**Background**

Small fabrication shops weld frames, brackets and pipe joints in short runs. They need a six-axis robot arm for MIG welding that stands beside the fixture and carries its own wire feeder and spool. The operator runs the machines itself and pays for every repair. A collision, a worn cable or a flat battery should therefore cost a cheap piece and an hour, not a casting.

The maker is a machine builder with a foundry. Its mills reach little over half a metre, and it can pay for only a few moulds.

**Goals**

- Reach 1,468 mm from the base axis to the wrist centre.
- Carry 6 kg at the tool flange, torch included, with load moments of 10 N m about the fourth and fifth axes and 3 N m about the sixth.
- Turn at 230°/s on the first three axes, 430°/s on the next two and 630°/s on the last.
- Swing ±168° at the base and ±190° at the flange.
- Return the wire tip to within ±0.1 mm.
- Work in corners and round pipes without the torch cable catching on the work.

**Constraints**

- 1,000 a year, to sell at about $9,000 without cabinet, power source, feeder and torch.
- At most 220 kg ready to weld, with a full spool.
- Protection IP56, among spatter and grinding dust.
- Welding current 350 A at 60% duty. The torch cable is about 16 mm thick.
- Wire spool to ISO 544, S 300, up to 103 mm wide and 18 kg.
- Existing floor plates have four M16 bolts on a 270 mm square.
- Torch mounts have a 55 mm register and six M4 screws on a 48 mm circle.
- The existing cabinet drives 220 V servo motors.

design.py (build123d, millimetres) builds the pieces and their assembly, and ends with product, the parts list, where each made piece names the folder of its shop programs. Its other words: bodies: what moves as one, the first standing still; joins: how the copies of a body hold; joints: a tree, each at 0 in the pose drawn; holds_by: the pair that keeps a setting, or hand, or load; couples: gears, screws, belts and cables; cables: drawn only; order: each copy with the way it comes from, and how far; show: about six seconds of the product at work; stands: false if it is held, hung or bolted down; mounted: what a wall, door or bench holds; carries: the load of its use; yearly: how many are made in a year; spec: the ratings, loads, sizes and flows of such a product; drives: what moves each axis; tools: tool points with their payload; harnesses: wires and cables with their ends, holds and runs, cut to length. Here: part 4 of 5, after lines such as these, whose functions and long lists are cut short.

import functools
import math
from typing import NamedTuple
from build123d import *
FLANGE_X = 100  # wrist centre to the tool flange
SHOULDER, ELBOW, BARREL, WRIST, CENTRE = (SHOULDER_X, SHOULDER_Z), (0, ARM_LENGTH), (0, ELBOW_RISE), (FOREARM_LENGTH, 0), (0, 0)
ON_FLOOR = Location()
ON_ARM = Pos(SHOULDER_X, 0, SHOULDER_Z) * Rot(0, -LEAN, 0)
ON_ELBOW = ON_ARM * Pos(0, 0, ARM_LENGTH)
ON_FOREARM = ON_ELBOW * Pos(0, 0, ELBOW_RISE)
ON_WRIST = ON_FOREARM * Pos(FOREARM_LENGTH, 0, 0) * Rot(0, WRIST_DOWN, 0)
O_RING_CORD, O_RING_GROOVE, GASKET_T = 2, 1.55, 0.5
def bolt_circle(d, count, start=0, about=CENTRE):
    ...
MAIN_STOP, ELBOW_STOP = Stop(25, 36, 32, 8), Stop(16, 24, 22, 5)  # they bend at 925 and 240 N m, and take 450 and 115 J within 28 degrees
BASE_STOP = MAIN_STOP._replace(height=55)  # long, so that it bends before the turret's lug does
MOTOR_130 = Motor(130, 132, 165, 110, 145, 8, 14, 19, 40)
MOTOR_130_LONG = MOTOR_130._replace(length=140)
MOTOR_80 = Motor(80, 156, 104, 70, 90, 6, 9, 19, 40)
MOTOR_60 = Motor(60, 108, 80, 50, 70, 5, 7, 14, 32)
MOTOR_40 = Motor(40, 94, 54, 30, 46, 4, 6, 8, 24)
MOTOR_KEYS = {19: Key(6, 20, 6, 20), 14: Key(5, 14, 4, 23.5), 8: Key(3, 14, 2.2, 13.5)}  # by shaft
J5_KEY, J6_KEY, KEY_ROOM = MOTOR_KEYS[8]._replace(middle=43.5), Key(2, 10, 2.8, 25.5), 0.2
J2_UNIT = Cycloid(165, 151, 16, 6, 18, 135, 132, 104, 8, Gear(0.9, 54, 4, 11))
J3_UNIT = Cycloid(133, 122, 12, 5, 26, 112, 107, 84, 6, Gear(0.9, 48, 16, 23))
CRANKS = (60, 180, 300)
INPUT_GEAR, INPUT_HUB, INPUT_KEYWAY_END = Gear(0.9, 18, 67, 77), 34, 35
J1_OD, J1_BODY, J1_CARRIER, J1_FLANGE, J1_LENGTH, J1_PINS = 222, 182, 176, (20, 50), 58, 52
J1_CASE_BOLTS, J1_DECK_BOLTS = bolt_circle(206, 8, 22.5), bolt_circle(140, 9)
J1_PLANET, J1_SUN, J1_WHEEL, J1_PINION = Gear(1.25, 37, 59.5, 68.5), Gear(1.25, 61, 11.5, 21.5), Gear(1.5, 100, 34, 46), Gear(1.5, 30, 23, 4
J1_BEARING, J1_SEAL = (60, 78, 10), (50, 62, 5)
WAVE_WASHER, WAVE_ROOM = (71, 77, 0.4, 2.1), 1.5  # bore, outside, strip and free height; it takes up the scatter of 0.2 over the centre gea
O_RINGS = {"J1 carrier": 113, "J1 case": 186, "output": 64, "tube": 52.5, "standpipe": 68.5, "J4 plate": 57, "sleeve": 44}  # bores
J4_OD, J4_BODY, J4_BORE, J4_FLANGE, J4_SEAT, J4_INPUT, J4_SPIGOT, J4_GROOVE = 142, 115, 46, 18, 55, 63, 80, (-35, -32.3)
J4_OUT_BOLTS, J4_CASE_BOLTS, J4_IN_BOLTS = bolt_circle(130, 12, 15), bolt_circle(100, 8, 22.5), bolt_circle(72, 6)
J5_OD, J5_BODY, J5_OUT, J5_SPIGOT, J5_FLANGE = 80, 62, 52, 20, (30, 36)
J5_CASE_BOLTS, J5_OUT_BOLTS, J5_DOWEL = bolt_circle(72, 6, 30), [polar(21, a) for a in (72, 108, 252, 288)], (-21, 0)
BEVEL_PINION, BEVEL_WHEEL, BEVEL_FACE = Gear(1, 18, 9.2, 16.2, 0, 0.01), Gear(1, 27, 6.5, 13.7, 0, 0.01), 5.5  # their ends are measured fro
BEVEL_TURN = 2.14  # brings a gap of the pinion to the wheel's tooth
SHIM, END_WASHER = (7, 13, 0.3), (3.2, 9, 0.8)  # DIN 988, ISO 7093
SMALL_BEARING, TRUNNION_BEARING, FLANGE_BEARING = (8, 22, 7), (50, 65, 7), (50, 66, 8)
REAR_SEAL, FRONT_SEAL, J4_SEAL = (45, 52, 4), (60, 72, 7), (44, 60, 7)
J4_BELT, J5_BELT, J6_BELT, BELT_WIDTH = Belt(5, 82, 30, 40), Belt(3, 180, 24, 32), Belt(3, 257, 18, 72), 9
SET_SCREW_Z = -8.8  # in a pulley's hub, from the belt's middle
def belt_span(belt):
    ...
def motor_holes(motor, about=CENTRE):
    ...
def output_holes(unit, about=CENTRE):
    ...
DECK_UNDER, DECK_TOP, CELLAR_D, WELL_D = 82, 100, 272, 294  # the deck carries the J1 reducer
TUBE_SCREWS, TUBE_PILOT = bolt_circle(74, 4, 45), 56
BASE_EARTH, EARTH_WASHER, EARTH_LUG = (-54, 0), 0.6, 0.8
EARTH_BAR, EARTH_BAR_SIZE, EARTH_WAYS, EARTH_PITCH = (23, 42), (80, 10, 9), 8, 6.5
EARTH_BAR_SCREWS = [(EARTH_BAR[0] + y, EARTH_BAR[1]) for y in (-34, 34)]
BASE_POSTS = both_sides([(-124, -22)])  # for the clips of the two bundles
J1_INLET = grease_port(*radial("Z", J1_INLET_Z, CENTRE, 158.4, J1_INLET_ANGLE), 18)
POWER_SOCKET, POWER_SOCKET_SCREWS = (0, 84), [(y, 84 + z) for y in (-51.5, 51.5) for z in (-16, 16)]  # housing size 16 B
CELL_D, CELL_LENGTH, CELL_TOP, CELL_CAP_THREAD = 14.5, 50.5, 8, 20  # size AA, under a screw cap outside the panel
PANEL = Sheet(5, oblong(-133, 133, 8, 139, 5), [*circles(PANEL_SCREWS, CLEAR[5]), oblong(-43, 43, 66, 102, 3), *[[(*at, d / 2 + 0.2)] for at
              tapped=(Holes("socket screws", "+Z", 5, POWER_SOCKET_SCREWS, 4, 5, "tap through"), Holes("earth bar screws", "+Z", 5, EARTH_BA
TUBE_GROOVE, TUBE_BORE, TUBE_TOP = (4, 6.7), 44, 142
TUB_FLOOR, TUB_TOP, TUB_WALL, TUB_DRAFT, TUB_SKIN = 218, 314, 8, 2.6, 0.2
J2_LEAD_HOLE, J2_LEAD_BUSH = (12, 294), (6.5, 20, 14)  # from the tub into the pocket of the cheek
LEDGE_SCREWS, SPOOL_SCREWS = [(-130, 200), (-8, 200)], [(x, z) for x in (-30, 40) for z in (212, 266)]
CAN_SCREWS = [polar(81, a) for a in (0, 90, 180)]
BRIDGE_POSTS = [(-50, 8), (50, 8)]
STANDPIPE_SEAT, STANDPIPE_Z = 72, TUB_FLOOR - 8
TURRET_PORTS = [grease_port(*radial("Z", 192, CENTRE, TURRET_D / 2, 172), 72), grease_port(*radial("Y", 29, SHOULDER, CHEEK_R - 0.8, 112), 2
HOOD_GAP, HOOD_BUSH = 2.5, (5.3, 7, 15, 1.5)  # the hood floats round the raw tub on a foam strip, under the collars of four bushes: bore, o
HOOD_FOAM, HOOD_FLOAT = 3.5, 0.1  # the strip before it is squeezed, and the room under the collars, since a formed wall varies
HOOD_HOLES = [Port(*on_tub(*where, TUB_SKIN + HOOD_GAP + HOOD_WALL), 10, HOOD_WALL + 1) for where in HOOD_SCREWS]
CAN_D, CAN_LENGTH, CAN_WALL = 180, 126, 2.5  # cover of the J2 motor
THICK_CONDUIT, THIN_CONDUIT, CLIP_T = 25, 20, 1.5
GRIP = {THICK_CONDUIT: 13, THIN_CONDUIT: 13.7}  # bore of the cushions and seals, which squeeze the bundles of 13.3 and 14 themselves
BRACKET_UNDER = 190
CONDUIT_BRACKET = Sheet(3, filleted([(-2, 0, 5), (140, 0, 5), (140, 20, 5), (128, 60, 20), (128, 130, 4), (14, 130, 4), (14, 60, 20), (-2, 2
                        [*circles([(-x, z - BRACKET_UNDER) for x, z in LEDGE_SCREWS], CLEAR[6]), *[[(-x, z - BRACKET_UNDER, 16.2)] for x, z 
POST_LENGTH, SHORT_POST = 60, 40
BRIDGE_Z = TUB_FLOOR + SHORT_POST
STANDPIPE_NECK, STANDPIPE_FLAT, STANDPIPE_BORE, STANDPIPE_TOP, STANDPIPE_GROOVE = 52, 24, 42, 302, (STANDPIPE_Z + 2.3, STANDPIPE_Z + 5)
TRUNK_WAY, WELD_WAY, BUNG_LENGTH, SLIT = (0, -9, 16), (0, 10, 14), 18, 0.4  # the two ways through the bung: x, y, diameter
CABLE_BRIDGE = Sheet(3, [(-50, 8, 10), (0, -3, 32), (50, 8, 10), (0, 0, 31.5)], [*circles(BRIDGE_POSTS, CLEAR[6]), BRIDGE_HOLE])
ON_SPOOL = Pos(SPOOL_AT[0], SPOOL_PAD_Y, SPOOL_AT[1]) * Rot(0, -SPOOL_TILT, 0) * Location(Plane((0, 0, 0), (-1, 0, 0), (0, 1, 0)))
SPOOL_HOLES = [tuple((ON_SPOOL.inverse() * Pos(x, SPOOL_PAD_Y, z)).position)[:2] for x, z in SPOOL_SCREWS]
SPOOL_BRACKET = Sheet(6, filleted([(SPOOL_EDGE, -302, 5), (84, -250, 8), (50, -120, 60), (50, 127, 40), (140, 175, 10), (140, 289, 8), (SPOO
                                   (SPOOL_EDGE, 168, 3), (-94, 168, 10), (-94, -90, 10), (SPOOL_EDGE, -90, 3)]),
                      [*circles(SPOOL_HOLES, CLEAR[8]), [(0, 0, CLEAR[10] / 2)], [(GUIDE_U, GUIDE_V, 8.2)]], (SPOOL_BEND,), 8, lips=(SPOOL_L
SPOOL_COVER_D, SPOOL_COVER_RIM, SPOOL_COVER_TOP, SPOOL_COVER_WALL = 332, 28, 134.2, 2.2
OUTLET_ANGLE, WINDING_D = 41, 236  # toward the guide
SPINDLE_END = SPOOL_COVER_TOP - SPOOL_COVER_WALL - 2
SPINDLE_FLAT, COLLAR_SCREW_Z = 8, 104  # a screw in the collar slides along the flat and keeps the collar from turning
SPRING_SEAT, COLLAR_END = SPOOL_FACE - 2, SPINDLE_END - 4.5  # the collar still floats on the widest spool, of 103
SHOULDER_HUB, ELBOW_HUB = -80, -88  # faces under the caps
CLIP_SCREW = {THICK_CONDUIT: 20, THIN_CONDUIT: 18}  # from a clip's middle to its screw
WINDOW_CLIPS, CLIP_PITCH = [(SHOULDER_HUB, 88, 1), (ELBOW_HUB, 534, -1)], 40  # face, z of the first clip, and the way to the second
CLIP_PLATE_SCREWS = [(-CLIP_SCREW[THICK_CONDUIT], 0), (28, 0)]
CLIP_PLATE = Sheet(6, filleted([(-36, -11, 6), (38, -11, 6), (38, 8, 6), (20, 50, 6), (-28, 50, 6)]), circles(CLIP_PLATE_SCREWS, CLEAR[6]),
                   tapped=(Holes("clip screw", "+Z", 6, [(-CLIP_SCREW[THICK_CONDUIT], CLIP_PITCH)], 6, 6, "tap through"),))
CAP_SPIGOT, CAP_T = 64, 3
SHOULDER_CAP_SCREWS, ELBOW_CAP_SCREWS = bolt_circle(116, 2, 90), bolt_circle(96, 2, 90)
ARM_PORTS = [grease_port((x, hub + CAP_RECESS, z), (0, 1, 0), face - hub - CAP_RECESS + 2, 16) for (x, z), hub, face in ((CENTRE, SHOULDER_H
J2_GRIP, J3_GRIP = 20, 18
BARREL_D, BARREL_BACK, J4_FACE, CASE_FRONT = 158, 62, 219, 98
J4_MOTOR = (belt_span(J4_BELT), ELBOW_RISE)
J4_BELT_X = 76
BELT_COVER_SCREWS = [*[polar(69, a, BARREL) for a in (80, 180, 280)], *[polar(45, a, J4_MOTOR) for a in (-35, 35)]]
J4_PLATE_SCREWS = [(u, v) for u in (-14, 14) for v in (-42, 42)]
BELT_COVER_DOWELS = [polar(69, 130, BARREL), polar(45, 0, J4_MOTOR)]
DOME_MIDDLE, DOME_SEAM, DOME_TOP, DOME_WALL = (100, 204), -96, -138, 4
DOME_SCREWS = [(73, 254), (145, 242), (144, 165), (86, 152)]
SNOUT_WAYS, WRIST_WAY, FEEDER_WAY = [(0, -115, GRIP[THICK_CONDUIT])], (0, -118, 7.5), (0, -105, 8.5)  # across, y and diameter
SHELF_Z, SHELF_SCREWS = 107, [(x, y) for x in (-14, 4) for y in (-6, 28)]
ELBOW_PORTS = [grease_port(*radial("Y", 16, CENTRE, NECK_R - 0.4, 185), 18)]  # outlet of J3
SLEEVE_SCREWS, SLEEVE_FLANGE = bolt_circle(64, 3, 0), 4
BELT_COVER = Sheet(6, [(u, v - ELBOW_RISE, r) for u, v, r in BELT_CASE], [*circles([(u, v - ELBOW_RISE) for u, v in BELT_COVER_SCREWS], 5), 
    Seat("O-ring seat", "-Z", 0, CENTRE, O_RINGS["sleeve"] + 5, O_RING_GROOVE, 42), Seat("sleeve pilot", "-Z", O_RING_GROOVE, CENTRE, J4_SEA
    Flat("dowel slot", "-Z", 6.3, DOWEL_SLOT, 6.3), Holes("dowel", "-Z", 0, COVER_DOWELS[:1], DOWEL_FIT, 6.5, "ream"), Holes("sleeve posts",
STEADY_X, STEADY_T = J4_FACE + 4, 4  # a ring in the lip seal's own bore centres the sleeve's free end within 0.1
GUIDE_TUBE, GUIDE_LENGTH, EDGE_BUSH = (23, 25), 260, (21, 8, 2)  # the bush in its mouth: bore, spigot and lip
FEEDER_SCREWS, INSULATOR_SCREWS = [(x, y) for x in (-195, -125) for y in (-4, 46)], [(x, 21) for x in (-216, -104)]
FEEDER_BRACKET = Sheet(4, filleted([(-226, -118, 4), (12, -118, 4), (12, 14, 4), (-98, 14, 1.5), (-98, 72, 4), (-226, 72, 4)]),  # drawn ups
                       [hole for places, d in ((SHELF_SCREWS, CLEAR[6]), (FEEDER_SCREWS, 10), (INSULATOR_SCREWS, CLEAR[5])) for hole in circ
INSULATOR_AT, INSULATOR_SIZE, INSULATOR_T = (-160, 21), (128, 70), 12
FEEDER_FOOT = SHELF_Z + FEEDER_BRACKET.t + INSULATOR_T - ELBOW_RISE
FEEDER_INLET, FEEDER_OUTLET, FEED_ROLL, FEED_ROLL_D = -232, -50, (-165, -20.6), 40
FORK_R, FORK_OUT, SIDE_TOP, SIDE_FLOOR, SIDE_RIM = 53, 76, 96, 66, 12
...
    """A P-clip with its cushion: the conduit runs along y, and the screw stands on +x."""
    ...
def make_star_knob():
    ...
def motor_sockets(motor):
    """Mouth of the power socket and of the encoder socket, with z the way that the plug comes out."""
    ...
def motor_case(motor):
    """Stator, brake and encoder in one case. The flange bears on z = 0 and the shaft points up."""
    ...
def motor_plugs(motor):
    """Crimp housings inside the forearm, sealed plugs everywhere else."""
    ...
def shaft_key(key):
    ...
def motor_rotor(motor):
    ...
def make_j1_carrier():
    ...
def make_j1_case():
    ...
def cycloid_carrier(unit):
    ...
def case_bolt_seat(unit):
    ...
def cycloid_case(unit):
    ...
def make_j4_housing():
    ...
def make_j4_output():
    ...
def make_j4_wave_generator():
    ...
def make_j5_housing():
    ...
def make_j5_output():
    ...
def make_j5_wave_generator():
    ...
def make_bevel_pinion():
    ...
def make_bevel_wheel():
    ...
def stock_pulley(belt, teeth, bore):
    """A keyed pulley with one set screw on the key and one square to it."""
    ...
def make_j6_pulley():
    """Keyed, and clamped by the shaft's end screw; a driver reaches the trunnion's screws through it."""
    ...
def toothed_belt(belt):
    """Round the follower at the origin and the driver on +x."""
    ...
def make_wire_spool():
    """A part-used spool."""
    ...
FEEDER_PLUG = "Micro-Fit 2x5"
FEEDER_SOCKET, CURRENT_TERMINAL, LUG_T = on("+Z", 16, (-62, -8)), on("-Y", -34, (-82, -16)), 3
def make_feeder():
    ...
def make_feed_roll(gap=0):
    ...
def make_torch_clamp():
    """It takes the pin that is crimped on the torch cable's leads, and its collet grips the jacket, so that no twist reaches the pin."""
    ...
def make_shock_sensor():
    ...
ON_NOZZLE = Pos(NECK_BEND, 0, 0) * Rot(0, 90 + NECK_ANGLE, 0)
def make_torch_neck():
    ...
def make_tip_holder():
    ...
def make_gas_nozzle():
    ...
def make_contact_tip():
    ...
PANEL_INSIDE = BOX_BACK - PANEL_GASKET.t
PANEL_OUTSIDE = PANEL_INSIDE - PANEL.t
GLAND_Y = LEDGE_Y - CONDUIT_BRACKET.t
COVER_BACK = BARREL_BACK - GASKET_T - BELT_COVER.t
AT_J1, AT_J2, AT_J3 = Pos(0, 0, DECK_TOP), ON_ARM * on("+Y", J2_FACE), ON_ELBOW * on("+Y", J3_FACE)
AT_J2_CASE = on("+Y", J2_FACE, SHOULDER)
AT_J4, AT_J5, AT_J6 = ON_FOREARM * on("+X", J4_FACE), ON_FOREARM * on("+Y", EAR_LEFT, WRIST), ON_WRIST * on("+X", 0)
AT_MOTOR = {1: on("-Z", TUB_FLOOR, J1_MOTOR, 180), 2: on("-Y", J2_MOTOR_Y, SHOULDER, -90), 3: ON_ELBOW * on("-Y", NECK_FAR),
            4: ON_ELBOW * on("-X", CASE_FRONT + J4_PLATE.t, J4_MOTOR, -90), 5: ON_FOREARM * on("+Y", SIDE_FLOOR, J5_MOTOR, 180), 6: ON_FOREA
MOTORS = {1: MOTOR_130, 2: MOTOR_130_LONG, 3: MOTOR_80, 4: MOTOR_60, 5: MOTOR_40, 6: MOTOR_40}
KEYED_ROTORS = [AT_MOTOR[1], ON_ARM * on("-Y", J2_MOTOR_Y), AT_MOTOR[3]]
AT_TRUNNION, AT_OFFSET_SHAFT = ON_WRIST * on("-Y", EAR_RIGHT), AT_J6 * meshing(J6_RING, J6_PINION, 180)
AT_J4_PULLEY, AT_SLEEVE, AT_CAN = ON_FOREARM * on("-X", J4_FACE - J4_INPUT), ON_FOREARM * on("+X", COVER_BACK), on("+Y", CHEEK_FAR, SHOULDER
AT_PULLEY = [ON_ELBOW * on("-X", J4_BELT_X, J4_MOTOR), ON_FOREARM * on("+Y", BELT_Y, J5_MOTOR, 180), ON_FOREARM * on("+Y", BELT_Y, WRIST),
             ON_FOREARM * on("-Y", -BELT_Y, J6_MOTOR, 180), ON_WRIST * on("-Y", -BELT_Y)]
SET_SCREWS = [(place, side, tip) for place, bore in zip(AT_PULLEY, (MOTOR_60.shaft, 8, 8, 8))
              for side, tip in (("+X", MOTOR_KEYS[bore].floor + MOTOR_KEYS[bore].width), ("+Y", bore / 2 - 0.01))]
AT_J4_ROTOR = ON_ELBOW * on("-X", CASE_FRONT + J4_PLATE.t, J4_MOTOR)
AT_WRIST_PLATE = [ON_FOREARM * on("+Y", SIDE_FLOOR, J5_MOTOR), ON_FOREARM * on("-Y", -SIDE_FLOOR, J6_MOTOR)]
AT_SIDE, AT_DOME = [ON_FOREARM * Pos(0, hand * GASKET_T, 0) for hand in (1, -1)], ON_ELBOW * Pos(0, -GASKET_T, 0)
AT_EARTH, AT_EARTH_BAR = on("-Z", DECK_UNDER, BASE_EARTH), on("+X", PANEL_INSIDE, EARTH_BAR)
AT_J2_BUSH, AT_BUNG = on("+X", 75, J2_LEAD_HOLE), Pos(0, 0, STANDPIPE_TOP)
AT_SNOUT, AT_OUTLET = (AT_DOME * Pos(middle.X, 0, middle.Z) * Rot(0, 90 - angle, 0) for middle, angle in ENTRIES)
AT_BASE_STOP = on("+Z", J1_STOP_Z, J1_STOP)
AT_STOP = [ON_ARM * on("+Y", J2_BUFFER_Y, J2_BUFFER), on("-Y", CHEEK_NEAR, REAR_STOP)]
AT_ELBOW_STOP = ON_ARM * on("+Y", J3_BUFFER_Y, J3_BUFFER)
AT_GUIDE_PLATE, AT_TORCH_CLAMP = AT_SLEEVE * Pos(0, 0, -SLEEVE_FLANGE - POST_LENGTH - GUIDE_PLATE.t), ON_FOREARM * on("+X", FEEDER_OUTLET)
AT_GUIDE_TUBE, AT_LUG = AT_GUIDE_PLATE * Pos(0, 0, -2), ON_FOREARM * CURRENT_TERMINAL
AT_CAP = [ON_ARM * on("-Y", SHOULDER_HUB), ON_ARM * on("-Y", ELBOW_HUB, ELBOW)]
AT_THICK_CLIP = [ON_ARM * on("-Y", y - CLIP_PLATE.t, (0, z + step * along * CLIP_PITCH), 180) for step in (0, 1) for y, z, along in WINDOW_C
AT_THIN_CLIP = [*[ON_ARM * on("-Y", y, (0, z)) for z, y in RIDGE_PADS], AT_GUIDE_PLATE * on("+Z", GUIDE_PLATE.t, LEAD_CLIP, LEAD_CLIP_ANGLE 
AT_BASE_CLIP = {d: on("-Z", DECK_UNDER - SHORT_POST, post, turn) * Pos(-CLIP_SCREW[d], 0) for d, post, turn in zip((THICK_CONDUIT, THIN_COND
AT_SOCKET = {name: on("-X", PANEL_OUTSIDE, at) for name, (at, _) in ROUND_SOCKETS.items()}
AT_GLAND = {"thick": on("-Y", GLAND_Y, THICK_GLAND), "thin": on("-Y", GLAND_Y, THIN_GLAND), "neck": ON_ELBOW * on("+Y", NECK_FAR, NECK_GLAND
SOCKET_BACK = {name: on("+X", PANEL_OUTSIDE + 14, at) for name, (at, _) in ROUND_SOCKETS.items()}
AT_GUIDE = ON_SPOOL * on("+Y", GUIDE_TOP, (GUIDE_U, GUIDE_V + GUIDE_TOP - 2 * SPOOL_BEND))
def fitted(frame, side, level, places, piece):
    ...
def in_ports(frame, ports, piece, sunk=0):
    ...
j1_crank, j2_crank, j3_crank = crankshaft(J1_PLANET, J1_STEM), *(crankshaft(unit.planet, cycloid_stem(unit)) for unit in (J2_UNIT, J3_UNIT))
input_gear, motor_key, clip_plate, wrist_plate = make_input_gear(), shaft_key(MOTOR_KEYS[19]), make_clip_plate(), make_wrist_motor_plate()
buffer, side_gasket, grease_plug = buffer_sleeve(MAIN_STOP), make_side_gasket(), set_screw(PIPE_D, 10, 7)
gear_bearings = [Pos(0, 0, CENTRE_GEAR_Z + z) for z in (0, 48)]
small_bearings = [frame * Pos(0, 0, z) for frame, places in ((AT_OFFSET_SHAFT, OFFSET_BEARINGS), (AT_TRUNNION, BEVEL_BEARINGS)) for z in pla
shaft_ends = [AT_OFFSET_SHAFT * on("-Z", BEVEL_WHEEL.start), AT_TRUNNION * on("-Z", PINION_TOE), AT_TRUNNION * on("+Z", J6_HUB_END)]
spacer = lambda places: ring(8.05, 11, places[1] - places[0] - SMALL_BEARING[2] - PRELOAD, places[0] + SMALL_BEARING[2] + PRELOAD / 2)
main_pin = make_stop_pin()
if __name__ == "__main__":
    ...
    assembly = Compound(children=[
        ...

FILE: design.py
        *fitted(ON_FLOOR, "+X", PANEL_INSIDE + EARTH_BAR_SIZE[2], EARTH_BAR_SCREWS, cap_screw(5, 14)),  # Earth bar screw
        AT_SOCKET["cell"] * make_cell_holder(),  # Cell holder-1
        AT_SOCKET["cell"] * Pos(0, 0, CELL_TOP - CELL_LENGTH) * rod("Z", 0, CELL_LENGTH, CENTRE, CELL_D),  # Backup cell-1
        AT_SOCKET["cell"] * make_cell_cap(),  # Cell cap-1
        AT_SOCKET["signal"] * round_socket(25),  # Signal socket-1
        AT_SOCKET["feeder"] * round_socket(20),  # Feeder socket-1
        AT_SOCKET["weld"] * round_socket(32),  # Welding socket-1
        AT_SOCKET["gas"] * (round_socket(16) - Cylinder(2, 40)),  # Gas inlet-1
        *[place * lock_nut(16) for place in (AT_SOCKET["gas"] * Pos(0, 0, -PANEL.t), AT_GUIDE * Pos(0, 0, -SPOOL_BRACKET.t))],  # Lock nut M16
        AT_SOCKET["feeder"] * Pos(0, 0, -PANEL.t) * lock_nut(20),  # Lock nut M20-1
        *[AT_SOCKET[name] * Pos(0, 0, -PANEL.t) * lock_nut(25) for name in ("signal", "cell")],  # Lock nut M25
        *[place * Pos(0, 0, -sheet.t) * lock_nut(32) for place, sheet in ((AT_SOCKET["weld"], PANEL), (AT_GLAND["thick"], CONDUIT_BRACKET), (AT_GLAND["thin"], CONDUIT_BRACKET))],  # Lock nut M32
        *fitted(ON_FLOOR, "-Z", DECK_UNDER, BASE_POSTS, tie_post(SHORT_POST)),  # Short post
        AT_BASE_STOP * buffer_sleeve(BASE_STOP),  # Base stop buffer-1
        AT_BASE_STOP * make_base_stop_pin(),  # Base stop pin-1
        *[place * buffer for place in AT_STOP],  # Stop buffer
        *[place * main_pin for place in AT_STOP],  # Stop pin
        AT_ELBOW_STOP * buffer_sleeve(ELBOW_STOP),  # Elbow stop buffer-1
        AT_ELBOW_STOP * make_elbow_stop_pin(),  # Elbow stop pin-1
        Pos(0, 0, DECK_UNDER) * make_cable_tube(),  # Cable tube-1
        Pos(0, 0, DECK_UNDER + sum(TUBE_GROOVE) / 2) * o_ring(O_RINGS["tube"]),  # Cable tube seal-1
        *fitted(ON_FLOOR, "-Z", DECK_UNDER - 6, TUBE_SCREWS, cap_screw(5, 16)),  # Cable tube screw
        Pos(0, 0, DECK_UNDER) * make_tube_liner(),  # Tube liner-1

        AT_J1 * make_j1_carrier(),  # J1 reducer carrier-1
        AT_J1 * make_j1_case(),  # J1 reducer case-1
        *[AT_J1 * meshing(J1_SUN, J1_PLANET, a) * j1_crank for a in CRANKS],  # J1 crankshaft
        *fitted(ON_FLOOR, "-Z", DECK_UNDER, J1_DECK_BOLTS, cap_screw(10, 35)),  # J1 deck bolt
        *fitted(AT_J1, "-Z", J1_FLANGE[0], J1_CASE_BOLTS, cap_screw(10, 45)),  # J1 case bolt
        AT_J1 * Pos(0, 0, O_RING_GROOVE / 2) * o_ring(O_RINGS["J1 carrier"]),  # J1 carrier seal-1
        AT_J1 * Pos(0, 0, J1_FLANGE[1] - O_RING_GROOVE / 2) * o_ring(O_RINGS["J1 case"]),  # J1 case seal-1
        gear_bearings[0] * make_centre_gear(),  # Centre gear-1
        gear_bearings[0] * make_centre_wheel(),  # Centre wheel-1
        gear_bearings[0] * inner_ring(*J1_BEARING),  # J1 reducer bearing inner-1
        gear_bearings[0] * outer_ring(*J1_BEARING),  # J1 reducer bearing outer-1
        gear_bearings[1] * inner_ring(*J1_BEARING),  # Gear bearing inner-1
        gear_bearings[1] * outer_ring(*J1_BEARING),  # Gear bearing outer-1
        gear_bearings[1] * Pos(0, 0, J1_BEARING[2] + WAVE_ROOM / 2) * make_wave_washer(),  # Wave washer-1
        ON_FLOOR * make_turret(),  # Turret-1
        ON_FLOOR * make_standpipe(),  # Standpipe-1
        Pos(0, 0, sum(STANDPIPE_GROOVE) / 2) * o_ring(O_RINGS["standpipe"]),  # Standpipe seal-1
        Pos(0, 0, STANDPIPE_Z) * lip_seal(*J1_SEAL),  # J1 lip seal-1
        AT_MOTOR[1] * motor_case(MOTOR_130),  # J1 motor-1
        KEYED_ROTORS[0] * motor_rotor(MOTOR_130),  # J1 rotor-1
        AT_MOTOR[2] * motor_case(MOTOR_130_LONG),  # J2 motor-1
        KEYED_ROTORS[1] * motor_rotor(MOTOR_130_LONG),  # J2 rotor-1
        *[AT_MOTOR[k] * Pos(0, 0, -O_RING_GROOVE / 2) * o_ring(MOTOR_130.pilot + 3) for k in (1, 2)],  # Main motor seal
        *[screw for k in (1, 2) for screw in fitted(AT_MOTOR[k], "-Z", -MOTOR_130.flange, motor_holes(MOTOR_130), cap_screw(8, 25))],  # Main motor screw
        *[place * motor_key for place in KEYED_ROTORS],  # Motor key
        AT_MOTOR[1] * make_j1_pinion(),  # J1 pinion-1
        AT_MOTOR[1] * Pos(0, 0, J1_PINION.end) * ring(6.4, 25, 2),  # Pinion washer-1
        AT_MOTOR[1] * Pos(0, 0, J1_PINION.end + 2) * cap_screw(6, 16),  # Pinion screw-1
        *in_ports(ON_FLOOR, TURRET_PORTS, grease_plug, 0.5),  # Grease plug
        *in_ports(ON_ELBOW, ELBOW_PORTS, grease_plug, 0.5),  # Grease plug
        *in_ports(ON_FLOOR, [J1_INLET], grease_plug, 0.5),  # Grease plug
        *in_ports(ON_ARM, ARM_PORTS, grease_plug, 0.5),  # Grease plug
        *fitted(ON_FLOOR, "+Z", TUB_FLOOR, BRIDGE_POSTS, tie_post(SHORT_POST)),  # Short post
        Pos(0, 0, BRIDGE_Z) * make_cable_bridge(),  # Cable bridge-1
        *fitted(ON_FLOOR, "+Z", BRIDGE_Z + CABLE_BRIDGE.t, BRIDGE_POSTS, cap_screw(6, 12)),  # Bridge screw
        AT_BUNG * make_trunk_bung(),  # Trunk bung-1
        ON_FLOOR * make_conduit_boot(),  # Conduit boot-1
        on("+Y", GLAND_Y, (0, BRACKET_UNDER), 180) * make_conduit_bracket(),  # Conduit bracket-1
        *fitted(ON_FLOOR, "-Y", GLAND_Y, LEDGE_SCREWS, cap_screw(6, 12)),  # Conduit bracket screw
        AT_GLAND["thick"] * gland(32, GRIP[THICK_CONDUIT], 18),  # Thick conduit gland-1
        AT_GLAND["thin"] * gland(32, GRIP[THIN_CONDUIT], 18),  # Thin conduit gland-1
        ON_FLOOR * make_motor_hood(),  # Motor hood-1
        ON_FLOOR * make_hood_seal(),  # Hood seal-1
        ON_FLOOR * make_hood_gasket(),  # Hood gasket-1
        AT_J2_BUSH * lead_bush(*J2_LEAD_BUSH),  # J2 lead bush-1
        *in_ports(ON_FLOOR, HOOD_HOLES, make_hood_bush(), -HOOD_FLOAT),  # Hood bush
        *in_ports(ON_FLOOR, HOOD_HOLES, button_screw(5, 16), -HOOD_BUSH[3] - HOOD_FLOAT),  # Hood screw
        AT_CAN * make_motor_can(),  # Motor can-1
        *fitted(AT_CAN, "+Z", CAN_WALL, CAN_SCREWS, cap_screw(5, 12)),  # Can screw

        AT_J2_CASE * cycloid_case(J2_UNIT),  # J2 reducer case-1
        AT_J2 * cycloid_carrier(J2_UNIT),  # J2 reducer carrier-1
        *[AT_J2 * meshing(INPUT_GEAR, J2_UNIT.planet, a) * j2_crank for a in CRANKS],  # J2 crankshaft
        *fitted(AT_J2_CASE, "-Z", case_bolt_seat(J2_UNIT), bolt_circle(J2_UNIT.pcd, J2_UNIT.bolts), cap_screw(6, 20)),  # J2 case bolt
        AT_J2_CASE * Pos(0, 0, J2_UNIT.seat + 5.35) * o_ring(J2_UNIT.body - 3.5),  # J2 case seal-1
        *[place * Pos(0, 0, O_RING_GROOVE / 2) * o_ring(O_RINGS["output"]) for place in (AT_J2, AT_J3)],  # Output seal
        *[place * input_gear for place in KEYED_ROTORS[1:]],  # Input gear
        *[place * Pos(0, 0, INPUT_GEAR.end) * cap_screw(6, 50) for place in KEYED_ROTORS[1:]],  # Input gear screw
        ON_ARM * make_lower_arm(),  # Lower arm-1
        *fitted(AT_J2, "-Z", -J2_GRIP, output_holes(J2_UNIT), cap_screw(8, 35)),  # Shoulder bolt
        *fitted(AT_J3, "-Z", -J3_GRIP, output_holes(J3_UNIT), cap_screw(6, 30)),  # Elbow bolt
        AT_CAP[0] * make_shoulder_cap(),  # Shoulder cap-1
        AT_CAP[1] * make_elbow_cap(),  # Elbow cap-1
        *fitted(AT_CAP[0], "+Z", CAP_T, SHOULDER_CAP_SCREWS, button_screw(5, 10)),  # Cap screw
        *fitted(AT_CAP[1], "+Z", CAP_T, ELBOW_CAP_SCREWS, button_screw(5, 10)),  # Cap screw
        ON_ARM * on("-Y", SHOULDER_HUB, (0, WINDOW_CLIPS[0][1])) * clip_plate,  # Clip plate-1
        ON_ARM * on("+Y", ELBOW_HUB - CLIP_PLATE.t, (0, WINDOW_CLIPS[1][1])) * clip_plate,  # Clip plate-2
        *[ON_ARM * on("-Y", y - CLIP_PLATE.t, (CLIP_PLATE_SCREWS[1][0], z)) * cap_screw(6, 16) for y, z, _ in WINDOW_CLIPS],  # Clip plate screw
        *[place * conduit_clip(THICK_CONDUIT) for place in AT_THICK_CLIP],  # Thick conduit clip
        *[place * Pos(CLIP_SCREW[THICK_CONDUIT], 0, 2 * CLIP_T) * cap_screw(6, 16) for place in AT_THICK_CLIP[:2]],  # Clip plate screw
        *[place * conduit_clip(THIN_CONDUIT) for place in AT_THIN_CLIP],  # Thin conduit clip
        *[place * Pos(CLIP_SCREW[THICK_CONDUIT], 0, 2 * CLIP_T) * cap_screw(6, 10) for place in AT_THICK_CLIP[2:]],  # Clip screw
        *[place * Pos(CLIP_SCREW[THIN_CONDUIT], 0, 2 * CLIP_T) * cap_screw(6, 10) for place in AT_THIN_CLIP],  # Clip screw
        AT_BASE_CLIP[THICK_CONDUIT] * conduit_clip(THICK_CONDUIT, TRUNK_WAY[2]),  # Trunk clip-1
        AT_BASE_CLIP[THIN_CONDUIT] * conduit_clip(THIN_CONDUIT),  # Thin conduit clip-4
        *[place * Pos(CLIP_SCREW[d], 0, 2 * CLIP_T) * cap_screw(6, 10) for d, place in AT_BASE_CLIP.items()],  # Clip screw

        AT_J3 * cycloid_case(J3_UNIT),  # J3 reducer case-1
        AT_J3 * cycloid_carrier(J3_UNIT),  # J3 reducer carrier-1
        *[AT_J3 * meshing(INPUT_GEAR, J3_UNIT.planet, a) * j3_crank for a in CRANKS],  # J3 crankshaft
        *fitted(AT_J3, "-Z", case_bolt_seat(J3_UNIT), bolt_circle(J3_UNIT.pcd, J3_UNIT.bolts), cap_screw(5, 30)),  # J3 case bolt
        AT_J3 * Pos(0, 0, J3_UNIT.seat + 5.35) * o_ring(J3_UNIT.body - 3.5),  # J3 case seal-1
        ON_ELBOW * make_elbow_housing(),  # Elbow housing-1
        AT_MOTOR[3] * motor_case(MOTOR_80),  # J3 motor-1
        AT_MOTOR[3] * motor_rotor(MOTOR_80),  # J3 rotor-1
        AT_MOTOR[3] * Pos(0, 0, -O_RING_GROOVE / 2) * o_ring(MOTOR_80.pilot + 3),  # J3 motor seal-1
        *fitted(AT_MOTOR[3], "-Z", -MOTOR_80.flange, motor_holes(MOTOR_80), cap_screw(6, 20)),  # J3 motor screw
        ON_ELBOW * on("-Y", DOME_SEAM) * make_dome_gasket(),  # Dome gasket-1
        AT_DOME * make_junction_dome(),  # Junction dome-1
        *fitted(AT_DOME, "-Y", DOME_SEAM - 8, DOME_SCREWS, cap_screw(4, 16)),  # Dome screw
        AT_OUTLET * make_outlet_block(),  # Outlet block-1
        AT_SNOUT * make_snout_block(),  # Snout block-1
        AT_GLAND["neck"] * gland(20, 7.5, 12),  # Neck gland-1

        AT_J4 * make_j4_housing(),  # J4 reducer housing-1
        AT_J4 * make_j4_output(),  # J4 reducer output-1
        AT_J4 * make_j4_wave_generator(),  # J4 wave generator-1
        AT_J4 * Pos(0, 0, sum(J4_GROOVE) / 2) * o_ring(J4_BODY - 3.5),  # J4 case seal-1
        *fitted(AT_J4, "-Z", -J4_SEAT - 12, J4_CASE_BOLTS, cap_screw(5, 20)),  # J4 housing bolt
        *fitted(AT_J4, "-Z", -J4_FLANGE, J4_OUT_BOLTS, cap_screw(5, 30)),  # Forearm bolt
        AT_J4_PULLEY * make_j4_pulley(),  # J4 pulley-1
        *fitted(AT_J4_PULLEY, "+Z", 5, J4_IN_BOLTS, cap_screw(3, 10)),  # J4 pulley screw
        AT_MOTOR[4] * motor_case(MOTOR_60),  # J4 motor-1
        AT_J4_ROTOR * motor_rotor(MOTOR_60),  # J4 rotor-1
        *fitted(AT_MOTOR[4], "-Z", -MOTOR_60.flange, motor_holes(MOTOR_60), cap_screw(5, 12)),  # J4 motor screw
        ON_ELBOW * on("+X", CASE_FRONT, J4_MOTOR) * make_j4_motor_plate(),  # J4 motor plate-1
        AT_MOTOR[4] * Pos(0, 0, -O_RING_GROOVE / 2) * o_ring(MOTOR_60.pilot + 3),  # J4 motor seal-1
        ON_ELBOW * on("+X", CASE_FRONT + O_RING_GROOVE / 2, J4_MOTOR) * o_ring(O_RINGS["J4 plate"]),  # J4 plate seal-1
        *fitted(AT_J4_ROTOR, "-Z", 0, J4_PLATE_SCREWS, cap_screw(5, 16)),  # J4 plate screw
        AT_PULLEY[0] * stock_pulley(J4_BELT, J4_BELT.driver, MOTOR_60.shaft),  # J4 motor pulley-1
        ON_FOREARM * on("+X", J4_BELT_X) * toothed_belt(J4_BELT),  # J4 belt-1
        AT_SLEEVE * Pos(0, 0, BELT_COVER.t) * make_rear_gasket(),  # Rear gasket-1
        AT_SLEEVE * make_belt_cover(),  # Belt cover-1

        *fitted(ON_ELBOW, "-X", COVER_BACK, BELT_COVER_SCREWS, cap_screw(4, 16)),  # Belt cover screw
        *fitted(ON_ELBOW, "-X", BARREL_BACK + 6, BELT_COVER_DOWELS, dowel(4, 12)),  # Cover dowel
        AT_SLEEVE * make_guard_sleeve(),  # Guard sleeve-1
        AT_SLEEVE * Pos(0, 0, O_RING_GROOVE / 2) * o_ring(O_RINGS["sleeve"]),  # Sleeve seal-1
        *fitted(AT_SLEEVE, "-Z", -SLEEVE_FLANGE, SLEEVE_SCREWS, tie_post(POST_LENGTH)),  # Tie post
        AT_GUIDE_PLATE * make_guide_plate(),  # Guide plate-1
        AT_GUIDE_TUBE * make_guide_tube(),  # Guide tube-1
        AT_GUIDE_TUBE * Pos(0, 0, GUIDE_LENGTH) * make_edge_bush(),  # Edge bush-1
        *fitted(AT_GUIDE_PLATE, "-Z", 0, SLEEVE_SCREWS, cap_screw(6, 12)),  # Guide screw

        ON_FOREARM * make_forearm(),  # Forearm-1
        ON_FOREARM * AT_LEAD * lead_bush(*LEAD_BUSH),  # Lead bush-1
        ON_FOREARM * on("-X", STEADY_X + STEADY_T + J4_SEAL[2]) * lip_seal(*J4_SEAL),  # J4 lip seal-1
        ON_FOREARM * on("+X", STEADY_X) * make_steady_ring(),  # Steady ring-1
        *[AT_MOTOR[k] * motor_case(MOTOR_40) for k in (5, 6)],  # Wrist motor
        *[AT_MOTOR[k] * motor_rotor(MOTOR_40) for k in (5, 6)],  # Wrist rotor
        *[screw for k in (5, 6) for screw in fitted(AT_MOTOR[k], "-Z", -MOTOR_40.flange, motor_holes(MOTOR_40), cap_screw(4, 10))],  # Wrist motor screw
        *[place * wrist_plate for place in AT_WRIST_PLATE],  # Wrist motor plate
        *[screw for place in AT_WRIST_PLATE for screw in fitted(place, "+Z", WRIST_PLATE.t, WRIST_PLATE_SCREWS, cap_screw(4, 12))],  # Wrist plate screw
        AT_PULLEY[1] * stock_pulley(J5_BELT, J5_BELT.driver, 8),  # J5 motor pulley-1
        AT_PULLEY[2] * stock_pulley(J5_BELT, J5_BELT.follower, 8),  # J5 pulley-1
        AT_PULLEY[3] * stock_pulley(J6_BELT, J6_BELT.driver, 8),  # J6 motor pulley-1
        AT_PULLEY[4] * make_j6_pulley(),  # J6 pulley-1
        *[place * on(side, tip + 4, (0, SET_SCREW_Z)) * set_screw(3, 4, 1.5) for place, side, tip in SET_SCREWS],  # Set screw
        AT_J4_ROTOR * shaft_key(MOTOR_KEYS[14]),  # J4 key-1
        *[place * shaft_key(MOTOR_KEYS[8]) for place in (AT_MOTOR[5], AT_J5 * Pos(0, 0, J5_KEY.middle - MOTOR_KEYS[8].middle), AT_MOTOR[6])],  # Wrist key
        AT_TRUNNION * shaft_key(J6_KEY),  # J6 key-1
        ON_FOREARM * on("+Y", BELT_Y, WRIST, 180 - math.degrees(math.asin(WRIST_MOTOR_Z / belt_span(J5_BELT)))) * toothed_belt(J5_BELT),  # J5 belt-1
        ON_FOREARM * on("-Y", -BELT_Y, WRIST, 180 - math.degrees(math.asin(WRIST_MOTOR_Z / belt_span(J6_BELT)))) * toothed_belt(J6_BELT),  # J6 belt-1
        *[ON_FOREARM * on("-Y", y) * side_gasket for y in (FORK_OUT + GASKET_T, -FORK_OUT)],  # Side gasket
        AT_SIDE[0] * make_left_cover(),  # Left cover-1
        AT_SIDE[1] * make_right_cover(),  # Right cover-1
        *fitted(AT_SIDE[0], "+Y", FORK_OUT + COVER_GRIP, SIDE_SCREWS, cap_screw(4, 16)),  # Side cover screw
        *fitted(AT_SIDE[1], "-Y", -FORK_OUT - COVER_GRIP, SIDE_SCREWS, cap_screw(4, 16)),  # Side cover screw
        AT_J5 * make_j5_housing(),  # J5 reducer housing-1
        ON_WRIST * on("+Y", EAR_LEFT) * make_j5_output(),  # J5 reducer output-1
        AT_J5 * make_j5_wave_generator(),  # J5 wave generator-1
        *fitted(AT_J5, "+Z", J5_FLANGE[1], J5_CASE_BOLTS, cap_screw(3, 12)),  # J5 housing screw

        ON_WRIST * make_wrist_body(),  # Wrist body-1
        *fitted(ON_WRIST, "-Y", EAR_INSIDE, J5_OUT_BOLTS, cap_screw(4, 20)),  # J5 output screw
        ON_WRIST * on("+Y", EAR_LEFT - 6, J5_DOWEL) * dowel(4, 10),  # Dowel-1
        AT_TRUNNION * make_trunnion(),  # Trunnion-1
        *fitted(AT_TRUNNION, "+Z", 11, TRUNNION_SCREWS, cap_screw(3, 16)),  # Trunnion screw
        AT_TRUNNION * Pos(0, 0, TRUNNION_SEAT) * inner_ring(*TRUNNION_BEARING),  # Trunnion bearing inner-1
        AT_TRUNNION * Pos(0, 0, TRUNNION_SEAT) * outer_ring(*TRUNNION_BEARING),  # Trunnion bearing outer-1
        *[place * inner_ring(*SMALL_BEARING) for place in small_bearings],  # Small bearing inner
        *[place * outer_ring(*SMALL_BEARING) for place in small_bearings],  # Small bearing outer
        AT_TRUNNION * make_bevel_shaft(),  # Bevel shaft-1
        AT_TRUNNION * spacer(BEVEL_BEARINGS),  # Spacer ring-1
        AT_OFFSET_SHAFT * spacer(OFFSET_BEARINGS),  # Spacer sleeve-1
        AT_J6 * Pos(*J6_SHAFT) * make_eccentric_bush(),  # Eccentric bush-1
        *in_ports(ON_WRIST, MESH_THREADS, set_screw(5, 20, 2.5), 4),  # Mesh screw
        *[place * ring(*SHIM) for place in (AT_OFFSET_SHAFT * Pos(0, 0, BEVEL_WHEEL.end), AT_TRUNNION * Pos(0, 0, PINION_BACK))],  # Bevel shim
        ON_WRIST * on("-Y", J6_SHAFT[0], CENTRE, BEVEL_TURN) * make_bevel_pinion(),  # Bevel pinion-1
        AT_OFFSET_SHAFT * make_bevel_wheel(),  # Bevel wheel-1
        *[place * ring(*END_WASHER) for place in shaft_ends],  # Bevel washer
        *[place * Pos(0, 0, END_WASHER[2]) * button_screw(3, 6) for place in shaft_ends],  # Bevel screw
        AT_OFFSET_SHAFT * make_offset_shaft(),  # Offset shaft-1
        AT_OFFSET_SHAFT * Pos(0, 0, -24) * turned([(0, 0), (END_CAP_D, 0), (END_CAP_D, 4), (END_CAP_D - 3, 4), (END_CAP_D - 3, 1.5), (0, 1.5)]),  # End cap seal-1
        AT_J6 * on("-Z", CAVITY_FLOOR) * lip_seal(*REAR_SEAL),  # J6 rear seal-1
        AT_J6 * make_ring_gear(),  # Ring gear-1
        AT_J6 * make_wrist_nose(),  # Wrist nose-1
        AT_J6 * Pos(0, 0, FLANGE_BEARING_X) * inner_ring(*FLANGE_BEARING),  # Flange bearing inner-1
        AT_J6 * Pos(0, 0, FLANGE_BEARING_X) * outer_ring(*FLANGE_BEARING),  # Flange bearing outer-1
        AT_J6 * make_tool_flange(),  # Tool flange-1
        AT_J6 * make_bearing_retainer(),  # Bearing retainer-1
        AT_J6 * Pos(0, 0, RING_END - FRONT_SEAL[2]) * lip_seal(*FRONT_SEAL),  # J6 front seal-1
        *fitted(AT_J6, "+Z", RING_END - 4.5, NOSE_SCREWS, cap_screw(4, 40)),  # Nose screw
        *in_ports(ON_WRIST, WRIST_PORTS, set_screw(5, 6, 2.5), 0.5),  # Grease screw

        AT_J6 * Pos(*TOOL_DOWEL, FLANGE_X - 5) * dowel(4, 10),  # Dowel-2
        AT_J6 * make_torch_adapter(),  # Torch adapter-1
        *fitted(AT_J6, "+Z", ADAPTER_END - 5, TOOL_SCREWS, cap_screw(4, 12)),  # Adapter screw
        AT_J6 * make_shock_sensor(),  # Shock sensor-1
        *fitted(AT_J6, "+Z", SENSOR_SCREW_X, SENSOR_SCREWS, cap_screw(4, 45)),  # Sensor screw
        ON_WRIST * make_torch_neck(),  # Torch neck-1
        ON_WRIST * ON_NOZZLE * make_tip_holder(),  # Nozzle holder-1
        ON_WRIST * ON_NOZZLE * make_gas_nozzle(),  # Gas nozzle-1
        ON_WRIST * ON_NOZZLE * make_contact_tip(),  # Contact tip-1
        ON_ELBOW * Pos(0, 0, SHELF_Z + FEEDER_BRACKET.t) * Rot(180, 0, 0) * make_feeder_bracket(),  # Feeder bracket-1
        *fitted(ON_ELBOW, "+Z", SHELF_Z + FEEDER_BRACKET.t, SHELF_SCREWS, cap_screw(6, 16)),  # Feeder bracket screw
        ON_FOREARM * Pos(0, 0, FEEDER_FOOT - INSULATOR_T) * make_feeder_insulator(),  # Feeder insulator-1
        *fitted(ON_ELBOW, "-Z", SHELF_Z, INSULATOR_SCREWS, cap_screw(5, 16)),  # Insulator screw
        ON_FOREARM * make_feeder(),  # Wire feeder-1
        ON_FOREARM * on("+Y", 0, FEED_ROLL) * make_feed_roll(),  # Feed roll-1
        *fitted(ON_FOREARM, "+Z", FEEDER_FOOT + 5, FEEDER_SCREWS, cap_screw(5, 16)),  # Feeder screw
        AT_TORCH_CLAMP * make_torch_clamp(),  # Torch clamp-1
        AT_LUG * Pos(0, 0, LUG_T) * ring(10.5, 20, 2),  # Lug washer-1
        AT_LUG * Pos(0, 0, LUG_T + 2) * cap_screw(10, 20),  # Lug bolt-1
        ON_SPOOL * make_spool_bracket(),  # Spool bracket-1
        *fitted(ON_SPOOL, "+Z", SPOOL_BRACKET.t, SPOOL_HOLES, cap_screw(8, 16)),  # Spool bracket screw
        ON_SPOOL * make_spool_spindle(),  # Spool spindle-1
        ON_SPOOL * on("-Z", 0) * cap_screw(10, 25),  # Spindle screw-1
        ON_SPOOL * make_spool_hub(),  # Spool hub-1
        ON_SPOOL * make_wire_spool(),  # Wire spool-1
        ON_SPOOL * make_brake_collar(),  # Brake collar-1
        ON_SPOOL * on("+X", SPINDLE_FLAT + 16.2, (0, COLLAR_SCREW_Z)) * set_screw(5, 16, 2.5),  # Collar screw-1
        ON_SPOOL * Pos(0, 0, SPRING_SEAT) * make_spool_spring(),  # Spool spring-1
        ON_SPOOL * Pos(0, 0, SPINDLE_END) * ring(8.4, 40, 2),  # Spring washer-1
        ON_SPOOL * Rot(0, 0, OUTLET_ANGLE) * make_spool_cover(),  # Spool cover-1
        ON_SPOOL * Pos(0, 0, SPOOL_COVER_TOP) * make_star_knob(),  # Star knob-1
        AT_GUIDE * gland(16, 4, 24),  # Wire guide coupling-1
    ])


# ================================================================ wiring
# Supply rails, all from the control cabinet and the welding source, which are left out:
#   U V W of J1 and J2: a servo amplifier each, 220 V, 7.5 and 9 A (27 peak), AWG16, by the power socket's 40 A contacts and M23 plugs of 28 A.
#   U V W of J3: 4 A (12 peak), AWG20; of J4 to J6: 1.6 A (5), AWG22; by its 16 A contacts.
#   Brakes: a 24 V output for each axis, 0.9 A at most, by the power socket. They close without current; the cabinet's stop button cuts them and the amplifiers.
#   Encoders: 5 V, 0.6 A in all, and a serial pair each, by the signal socket and the encoder board; the 3.6 V cell on the panel keeps their turn counters.
#   Screens: each cable's drain wire has a pin of its own; they meet on the board, which earths them by its four spacers.
#   Feeder: motor 24 V 2.5 A, gas valve 24 V 0.3 A, speed encoder and shock sensor contact, by the feeder socket.
#   Welding current: 350 A at 60%, by the welding socket, on ten leads of 6 mm2, crimped together at each end. They give off 23 W a metre and reach about 80 C.
#     All wires and cables beside them have PTFE or FEP on them, for 200 C, and all that holds them is silicone, glass braid, PTFE or metal.
#   Earth: from the power socket's leading contact to the earth bar on the panel, and from there to the base and each motor. Fuses and breakers are in the cabinet.
# Where loose wires pass a gland or bush into the open, the harness maker pots the bundle round with polyurethane.
# Through J1 and J4 no thick cable passes: fine leads lie greased in a slack braid, and each twists by itself. The stiffest, an encoder's screened pair, bears 740 degrees a metre.
def at(frame, x=0, y=0, z=0):
    return [round(v, 3) for v in (frame * Pos(x, y, z)).position]


def towards(frame, x=0, y=0, z=1):
    return [round(v, 6) for v in ((frame * Pos(x, y, z)).position - frame.position).normalized()]


def led(frame, *points):
    return [at(frame, *point) for point in points]


def end(copy, by, mouth, **more):
    return {"on": copy, "by": by, "at": at(mouth), "out": towards(mouth), "row": towards(mouth, 1, 0, 0), **more}


def contacts(copy, back, places, **more):
    return end(copy, "ferrule", back, pins={str(pin): at(back, *place) for pin, place in places}, **more)  # crimp contacts that click into the back of the insert


def breakout(frame, place, along=(0, 0, 1)):
    return {"at": at(frame, *place), "along": towards(frame, *along)}


def hold(copy, *where):
    return {"by": copy} | breakout(*where)


def closed_in(copy, *where):
    """A hold whose piece goes on after the harness."""
    return hold(copy, *where) | {"after": copy}


def clipped(copy, frame, d):
    return closed_in(copy, frame, (0, 0, clip_height(d)), (0, 1, 0))


def beside_clip(frame, d, hand):
    return breakout(frame, (0, hand * GATHERED["clip"], clip_height(d)), (0, 1, 0))


def cores(nets, skips=(0, 0)):
    return [[net, *[str(skip + pin) for skip in skips], "bare" if net == "SCREEN" else CORE_COLOURS[(pin - 1) % len(CORE_COLOURS)], amps] for pin, (net, amps) in enumerate(nets, 1)]


def screened_pair(nets, start, finish, skips=(0, 0)):
    """On pins 5 to 7, after the four single wires of the same plug."""
    return {"kind": "1x2x0.08 screened torsion robot cable FEP, 200 C", "d": 2.7, "from": start, "to": finish, "cores": cores([(net, 0.02) for net in nets], [skip + 4 for skip in skips])}


def single_wires(nets, start, finish, skips=(0, 0)):
    return [[net, f"{start}.{first}", f"{finish}.{last}", f"AWG26 flex PTFE {colour}", amps] for net, first, last, colour, amps in cores(nets, skips)]


def encoder_cable(k, *way):
    return screened_pair([net.format(k) for net in ENCODER_PINS[4:]], *way)


def encoder_wires(*way):
    return single_wires([(net, 0.1) for net in ENCODER_PINS[:4]], *way)


def six_pins(plug, skip=0):
    return [f"{plug}.{skip + pin}" for pin in range(1, 7)]


def panel_pins(k):
    """Phases and brake of a motor on the power socket, and its way on the earth bar."""
    return [*[f"power.{3 * k + pin}" for pin in (-2, -1, 0)], f"earth bar.{k + 2}", *[f"power.{2 * k + pin}" for pin in (17, 18)]]


def motor_wires(k, starts, finishes):
    size, amps, brake = PHASES[MOTORS[k]]
    return [[net if net == "PE" else f"J{k} {net}", start, finish, f"{size if pin < 5 else 'AWG22' if k < 5 else 'AWG24'} flex PTFE 600 V {colour}", amps if pin < 4 else brake * (pin > 4)]
            for pin, ((net, colour), start, finish) in enumerate(zip(MOTOR_PINS, starts, finishes), 1)]


def motor_ends(axes, **more):
    return {f"{name} {k}": end(MOTOR_COPIES[k], plug, AT_MOTOR[k] * socket, keyed="numbered sleeves", **more, **PLUGGING.get(k, {}))
            for k in axes for name, plug, socket in zip(("motor", "encoder"), motor_plugs(MOTORS[k]), motor_sockets(MOTORS[k]))}


def welding_leads(start, finish):
    return [["WELD", f"{start}.1", f"{finish}.1", "6 mm2 flex PTFE black", WELD_AMPS / WELD_LEADS] for _ in range(WELD_LEADS)]


def covered(cover, *via):
    return {"via": list(via), "cover": cover}


WELD_LEADS, WELD_AMPS = 10, 270  # 350 A for 60% of the time heat as much
MOTOR_COPIES = dict(enumerate(["J1 motor-1", "J2 motor-1", "J3 motor-1", "J4 motor-1", "Wrist motor-1", "Wrist motor-2"], 1))
PHASES = {MOTOR_130: ("AWG16", 7.5, 0.9), MOTOR_130_LONG: ("AWG16", 9, 0.9), MOTOR_80: ("AWG20", 4, 0.4), MOTOR_60: ("AWG22", 1.6, 0.3), MOTOR_40: ("AWG22", 1.1, 0.3)}  # wire, amps, brake amps
MOTOR_PINS = [("U", "red"), ("V", "white"), ("W", "black"), ("PE", "green-yellow"), ("BRAKE+", "orange"), ("BRAKE-", "blue")]
ENCODER_PINS, CORE_COLOURS = ["+5V", "GND", "VBAT", "GND", "SD{}_P", "SD{}_N", "SCREEN"], ["red", "black", "brown", "grey", "blue", "violet", "white", "green", "yellow", "pink"]
LINK_PINS = ["+5V", "GND", "+5V", "GND", *[pin.format(k) for k in MOTORS for pin in ENCODER_PINS[4:6]], "SCREEN"]
FEEDER_PINS, FEEDER_PAIR = [("+24V", 0.4), ("GAS", 0.3), ("SHOCK", 0.02), ("SENSE", 0.02)], ["SPEED", "0V", "SCREEN"]
ARM_ENCODERS = {k: (f"board {k}", f"encoder {k}") if k < 5 else (f"board {k}", "wrist signal", (0, 7 * (k - 5))) for k in MOTORS}
WRIST_ENCODERS = {k: ("wrist signal", f"encoder {k}", (7 * (k - 5), 0)) for k in (5, 6)}
POWER_CONTACTS = [("PE", (-38, 0)), *enumerate([(y, z) for y in range(-29, 41, 7) for z in (-9, 0, 9)], 1)]
SIGNAL_CONTACTS, FEEDER_CONTACTS = [*bolt_circle(15, 11), *bolt_circle(8, 5), CENTRE], bolt_circle(11, 9)
ANGLED, WIRED_ON = {"exit": [0, -1, 0]}, {"fitted_in_place": True}  # contacts are crimped and tested on the bench; these housings go over them after threading
PLUGGING = {1: ANGLED, 2: {"exit": [-1, 0, 0]}, 4: ANGLED, 6: {"after": "@J6 drive"}}
# The two conduits are smooth sleeves of silicone-coated glass braid, 0.5 thick. They stand off their bundles in the loops; each length ends at a hold, gathered and tucked under its cushion or seal.
THICK, THIN, WIRED_AFTER = f"sleeve {THICK_CONDUIT - 1}", f"sleeve {THIN_CONDUIT - 1}", "Clip plate screw-2"
GATHERED = {"clip": 8, "gland": 13, "snout": 26}  # from the middle of a hold to where the sleeve opens out
DOME_PLUGS = {"wrist power": ("Micro-Fit 2x6", 235), "wrist signal": ("Micro-Fit 2x7", 224)}  # the wrist harness parts from the arm's under the dome
DOME_PLUG_X, DOME_PLUG_Y = 112, -111

ARM_HARNESS = {
    "name": "Arm", "after": WIRED_AFTER,
    "ends": {
        "power": contacts("Power socket-1", on("+X", PANEL_OUTSIDE + 8, POWER_SOCKET), POWER_CONTACTS),
        "earth bar": end("Earth bar-1", "ferrule", AT_EARTH_BAR * Pos(0, 0, EARTH_BAR_SIZE[2]), pitch=EARTH_PITCH),
        "base earth": end("Earth screw-1", "ring M5", on("-X", BASE_EARTH[0], (BASE_EARTH[1], DECK_UNDER - EARTH_WASHER)), row=[0, 0, -1], after="Earth screw-1"),
        **{f"board {k}": {"board": "Encoder board-1", "ref": f"J{k}", "keyed": "numbered sleeves"} for k in MOTORS},
        **motor_ends((1, 2, 3, 4), **WIRED_ON),
        **{name: end("Elbow housing-1", plug, ON_ELBOW * on("+X", DOME_PLUG_X, (DOME_PLUG_Y, z)), mates=f"Wrist.{name}") for name, (plug, z) in DOME_PLUGS.items()},
        "gas in": end("Gas inlet-1", "fitting", SOCKET_BACK["gas"]), "gas": end("Wire feeder-1", "fitting", ON_FOREARM * on("-Y", -18, (-60, 6))),
        "control in": contacts("Feeder socket-1", SOCKET_BACK["feeder"], enumerate(FEEDER_CONTACTS, 1)), "control": end("Wire feeder-1", FEEDER_PLUG, ON_FOREARM * FEEDER_SOCKET, **WIRED_ON),
    },
    "holds": {
        "base": clipped("Trunk clip-1", AT_BASE_CLIP[THICK_CONDUIT], THICK_CONDUIT),
        "trunk": closed_in("Trunk bung-1", AT_BUNG, (*TRUNK_WAY[:2], -7)),
        "cheek": hold("J2 lead bush-1", AT_J2_BUSH, (0, 0, 6)),
        "turret": hold("Thick conduit gland-1", AT_GLAND["thick"], (0, 0, 6)),
        **{f"clip {k}": clipped(f"Thick conduit clip-{k}", clip, THICK_CONDUIT) for k, clip in enumerate(AT_THICK_CLIP, 1)},
        "snout": closed_in("Snout block-1", AT_SNOUT, SNOUT_WAYS[0][:2]),
        "J2 loop start": breakout(AT_GLAND["thick"], (0, 0, 6 + GATHERED["gland"])), "J2 loop end": beside_clip(AT_THICK_CLIP[0], THICK_CONDUIT, 1),
        "J3 loop start": beside_clip(AT_THICK_CLIP[1], THICK_CONDUIT, -1), "J3 loop end": breakout(AT_SNOUT, (*SNOUT_WAYS[0][:2], -GATHERED["snout"])),
        "neck": hold("Neck gland-1", AT_GLAND["neck"], (0, 0, 4)),
        "dome": closed_in("Outlet block-1", AT_OUTLET, FEEDER_WAY[:2]),
    },
    "runs": [
        covered("braid", "power", 225, "base"), covered("braid", "earth bar", 215, "base"), ["base", 105, "base earth"],
        *[[f"board {k}", length, "base"] for k, length in zip(MOTORS, (125, 125, 125, 130, 142, 156))],
        ["gas in", 245, [-240, 50, 56], [-190, -10, 44], "base"], covered("sleeve", "control in", 220, [-230, -50, 50], "base"),
        covered("braid", "base", 600, [-70, -78, 22], [0, -104, 18], [52, -80, 18], [40, -32, 22], [6, -11, 56], [0, -9, 110], [0, -9, 220], "trunk"),
        covered("braid", "trunk", 175, [-30, -12, 332], [-72, -14, 290], "motor 1"), covered("sleeve", "trunk", 215, [-30, -8, 340], [-85, 15, 320], "encoder 1"),
        covered("braid", "trunk", 125, [25, -6, 330], [50, 8, 304], "cheek"),
        *[covered("sleeve", "cheek", length, [112, 60, 305], name) for name, length in (("motor 2", 130), ("encoder 2", 166))],
        covered("braid", "trunk", 250, [-5, -38, 338], [-25, -72, 300], [-40, -100, 254], "turret"),
        ["turret", GATHERED["gland"], "J2 loop start"],
        covered(THICK, "J2 loop start", 504, [-32, -215, 244], [44, -240, 295], [100, -225, 344], [155, -160, 434], "J2 loop end"),
        ["J2 loop end", GATHERED["clip"], "clip 1"], ["clip 2", GATHERED["clip"], "J3 loop start"],
        covered("sleeve", "clip 1", CLIP_PITCH, "clip 3", 372, *led(ON_ARM, (0, -92, 200), (0, -110, 330), (0, -110, 440)), "clip 4", CLIP_PITCH, "clip 2"),
        covered(THICK, "J3 loop start", 223, *led(ON_ELBOW, (2, -122, -15), (14, -132, 45)), "J3 loop end"), ["J3 loop end", GATHERED["snout"], "snout"],
        covered("ties", "snout", 260, *led(ON_ELBOW, (80, -118, 200), (108, -98, 190), (112, -55, 160), (112, -15, 122)), "neck"),
        *[covered("sleeve", "neck", length, at(ON_ELBOW, *point), name) for name, length, point in (
            ("motor 3", 125, (75, 85, 85)), ("encoder 3", 175, (85, 125, 90)), ("motor 4", 80, (126, 82, 116)), ("encoder 4", 125, (140, 80, 112)))],
        *[["snout", length, *led(ON_ELBOW, (84, -124, 198), (122, -122, 186), (146, -112, 204)), name] for name, length in zip(DOME_PLUGS, (170, 160))],
        ["snout", 106, *led(ON_ELBOW, (80, -110, 193), (93, -106, 211)), "dome"],
        ["dome", 185, at(ON_FOREARM, -40, -90, 22), "gas"], covered("sleeve", "dome", 190, at(ON_FOREARM, -45, -60, 58), "control"),
    ],

    "wires": [
        ["PE", "power.PE", "earth bar.1", "2.5 mm2 green-yellow"], ["PE", "earth bar.2", "base earth.1", "2.5 mm2 green-yellow"],
        ["FEED+", "control in.8", "control.8", "AWG20 flex PTFE red", 2.5], ["FEED-", "control in.9", "control.9", "AWG20 flex PTFE black", 2.5],
        *[wire for k in MOTORS for wire in motor_wires(k, panel_pins(k), six_pins(f"motor {k}") if k < 5 else six_pins("wrist power", 6 * (k - 5)))],
        *[wire for way in ARM_ENCODERS.values() for wire in encoder_wires(*way)], *single_wires(FEEDER_PINS, "control in", "control"),
    ],
    "cables": [
        *[encoder_cable(k, *way) for k, way in ARM_ENCODERS.items()], screened_pair(FEEDER_PAIR, "control in", "control"),
        {"kind": "black PTFE hose 6x4", "d": 6, "from": "gas in", "to": "gas"},
    ],
}
WRIST_HARNESS = {
    "name": "Wrist", "after": WIRED_AFTER,
    "ends": {**{name: end("Elbow housing-1", plug, ON_ELBOW * on("-X", DOME_PLUG_X, (DOME_PLUG_Y, z)), mates=f"Arm.{name}", **WIRED_ON) for name, (plug, z) in DOME_PLUGS.items()},
             **motor_ends((5, 6), **WIRED_ON)},
    "holds": {"dome": closed_in("Outlet block-1", AT_OUTLET, WRIST_WAY[:2]), "forearm": hold("Lead bush-1", ON_FOREARM * AT_LEAD, (0, 0, 6))},
    "runs": [
        *[[name, 45, "dome"] for name in DOME_PLUGS],
        covered("braid", "dome", 440, *led(ON_FOREARM, (25, -112, 34), (6, -75, 52), (4, -25, 60), (14, 6, 42), (36, 9, 20), (60, 7, 15), (228, 0, 16.5)), "forearm"),
        *[["forearm", length, *led(ON_FOREARM, (320, 38, 52), (365, 44, 56)), name] for name, length in (("motor 5", 165), ("encoder 5", 175))],
        ["forearm", 70, "motor 6"], ["forearm", 57, "encoder 6"],
    ],
    "wires": [wire for k, way in WRIST_ENCODERS.items() for wire in motor_wires(k, six_pins("wrist power", 6 * (k - 5)), six_pins(f"motor {k}")) + encoder_wires(*way)],
    "cables": [encoder_cable(k, *way) for k, way in WRIST_ENCODERS.items()],
}
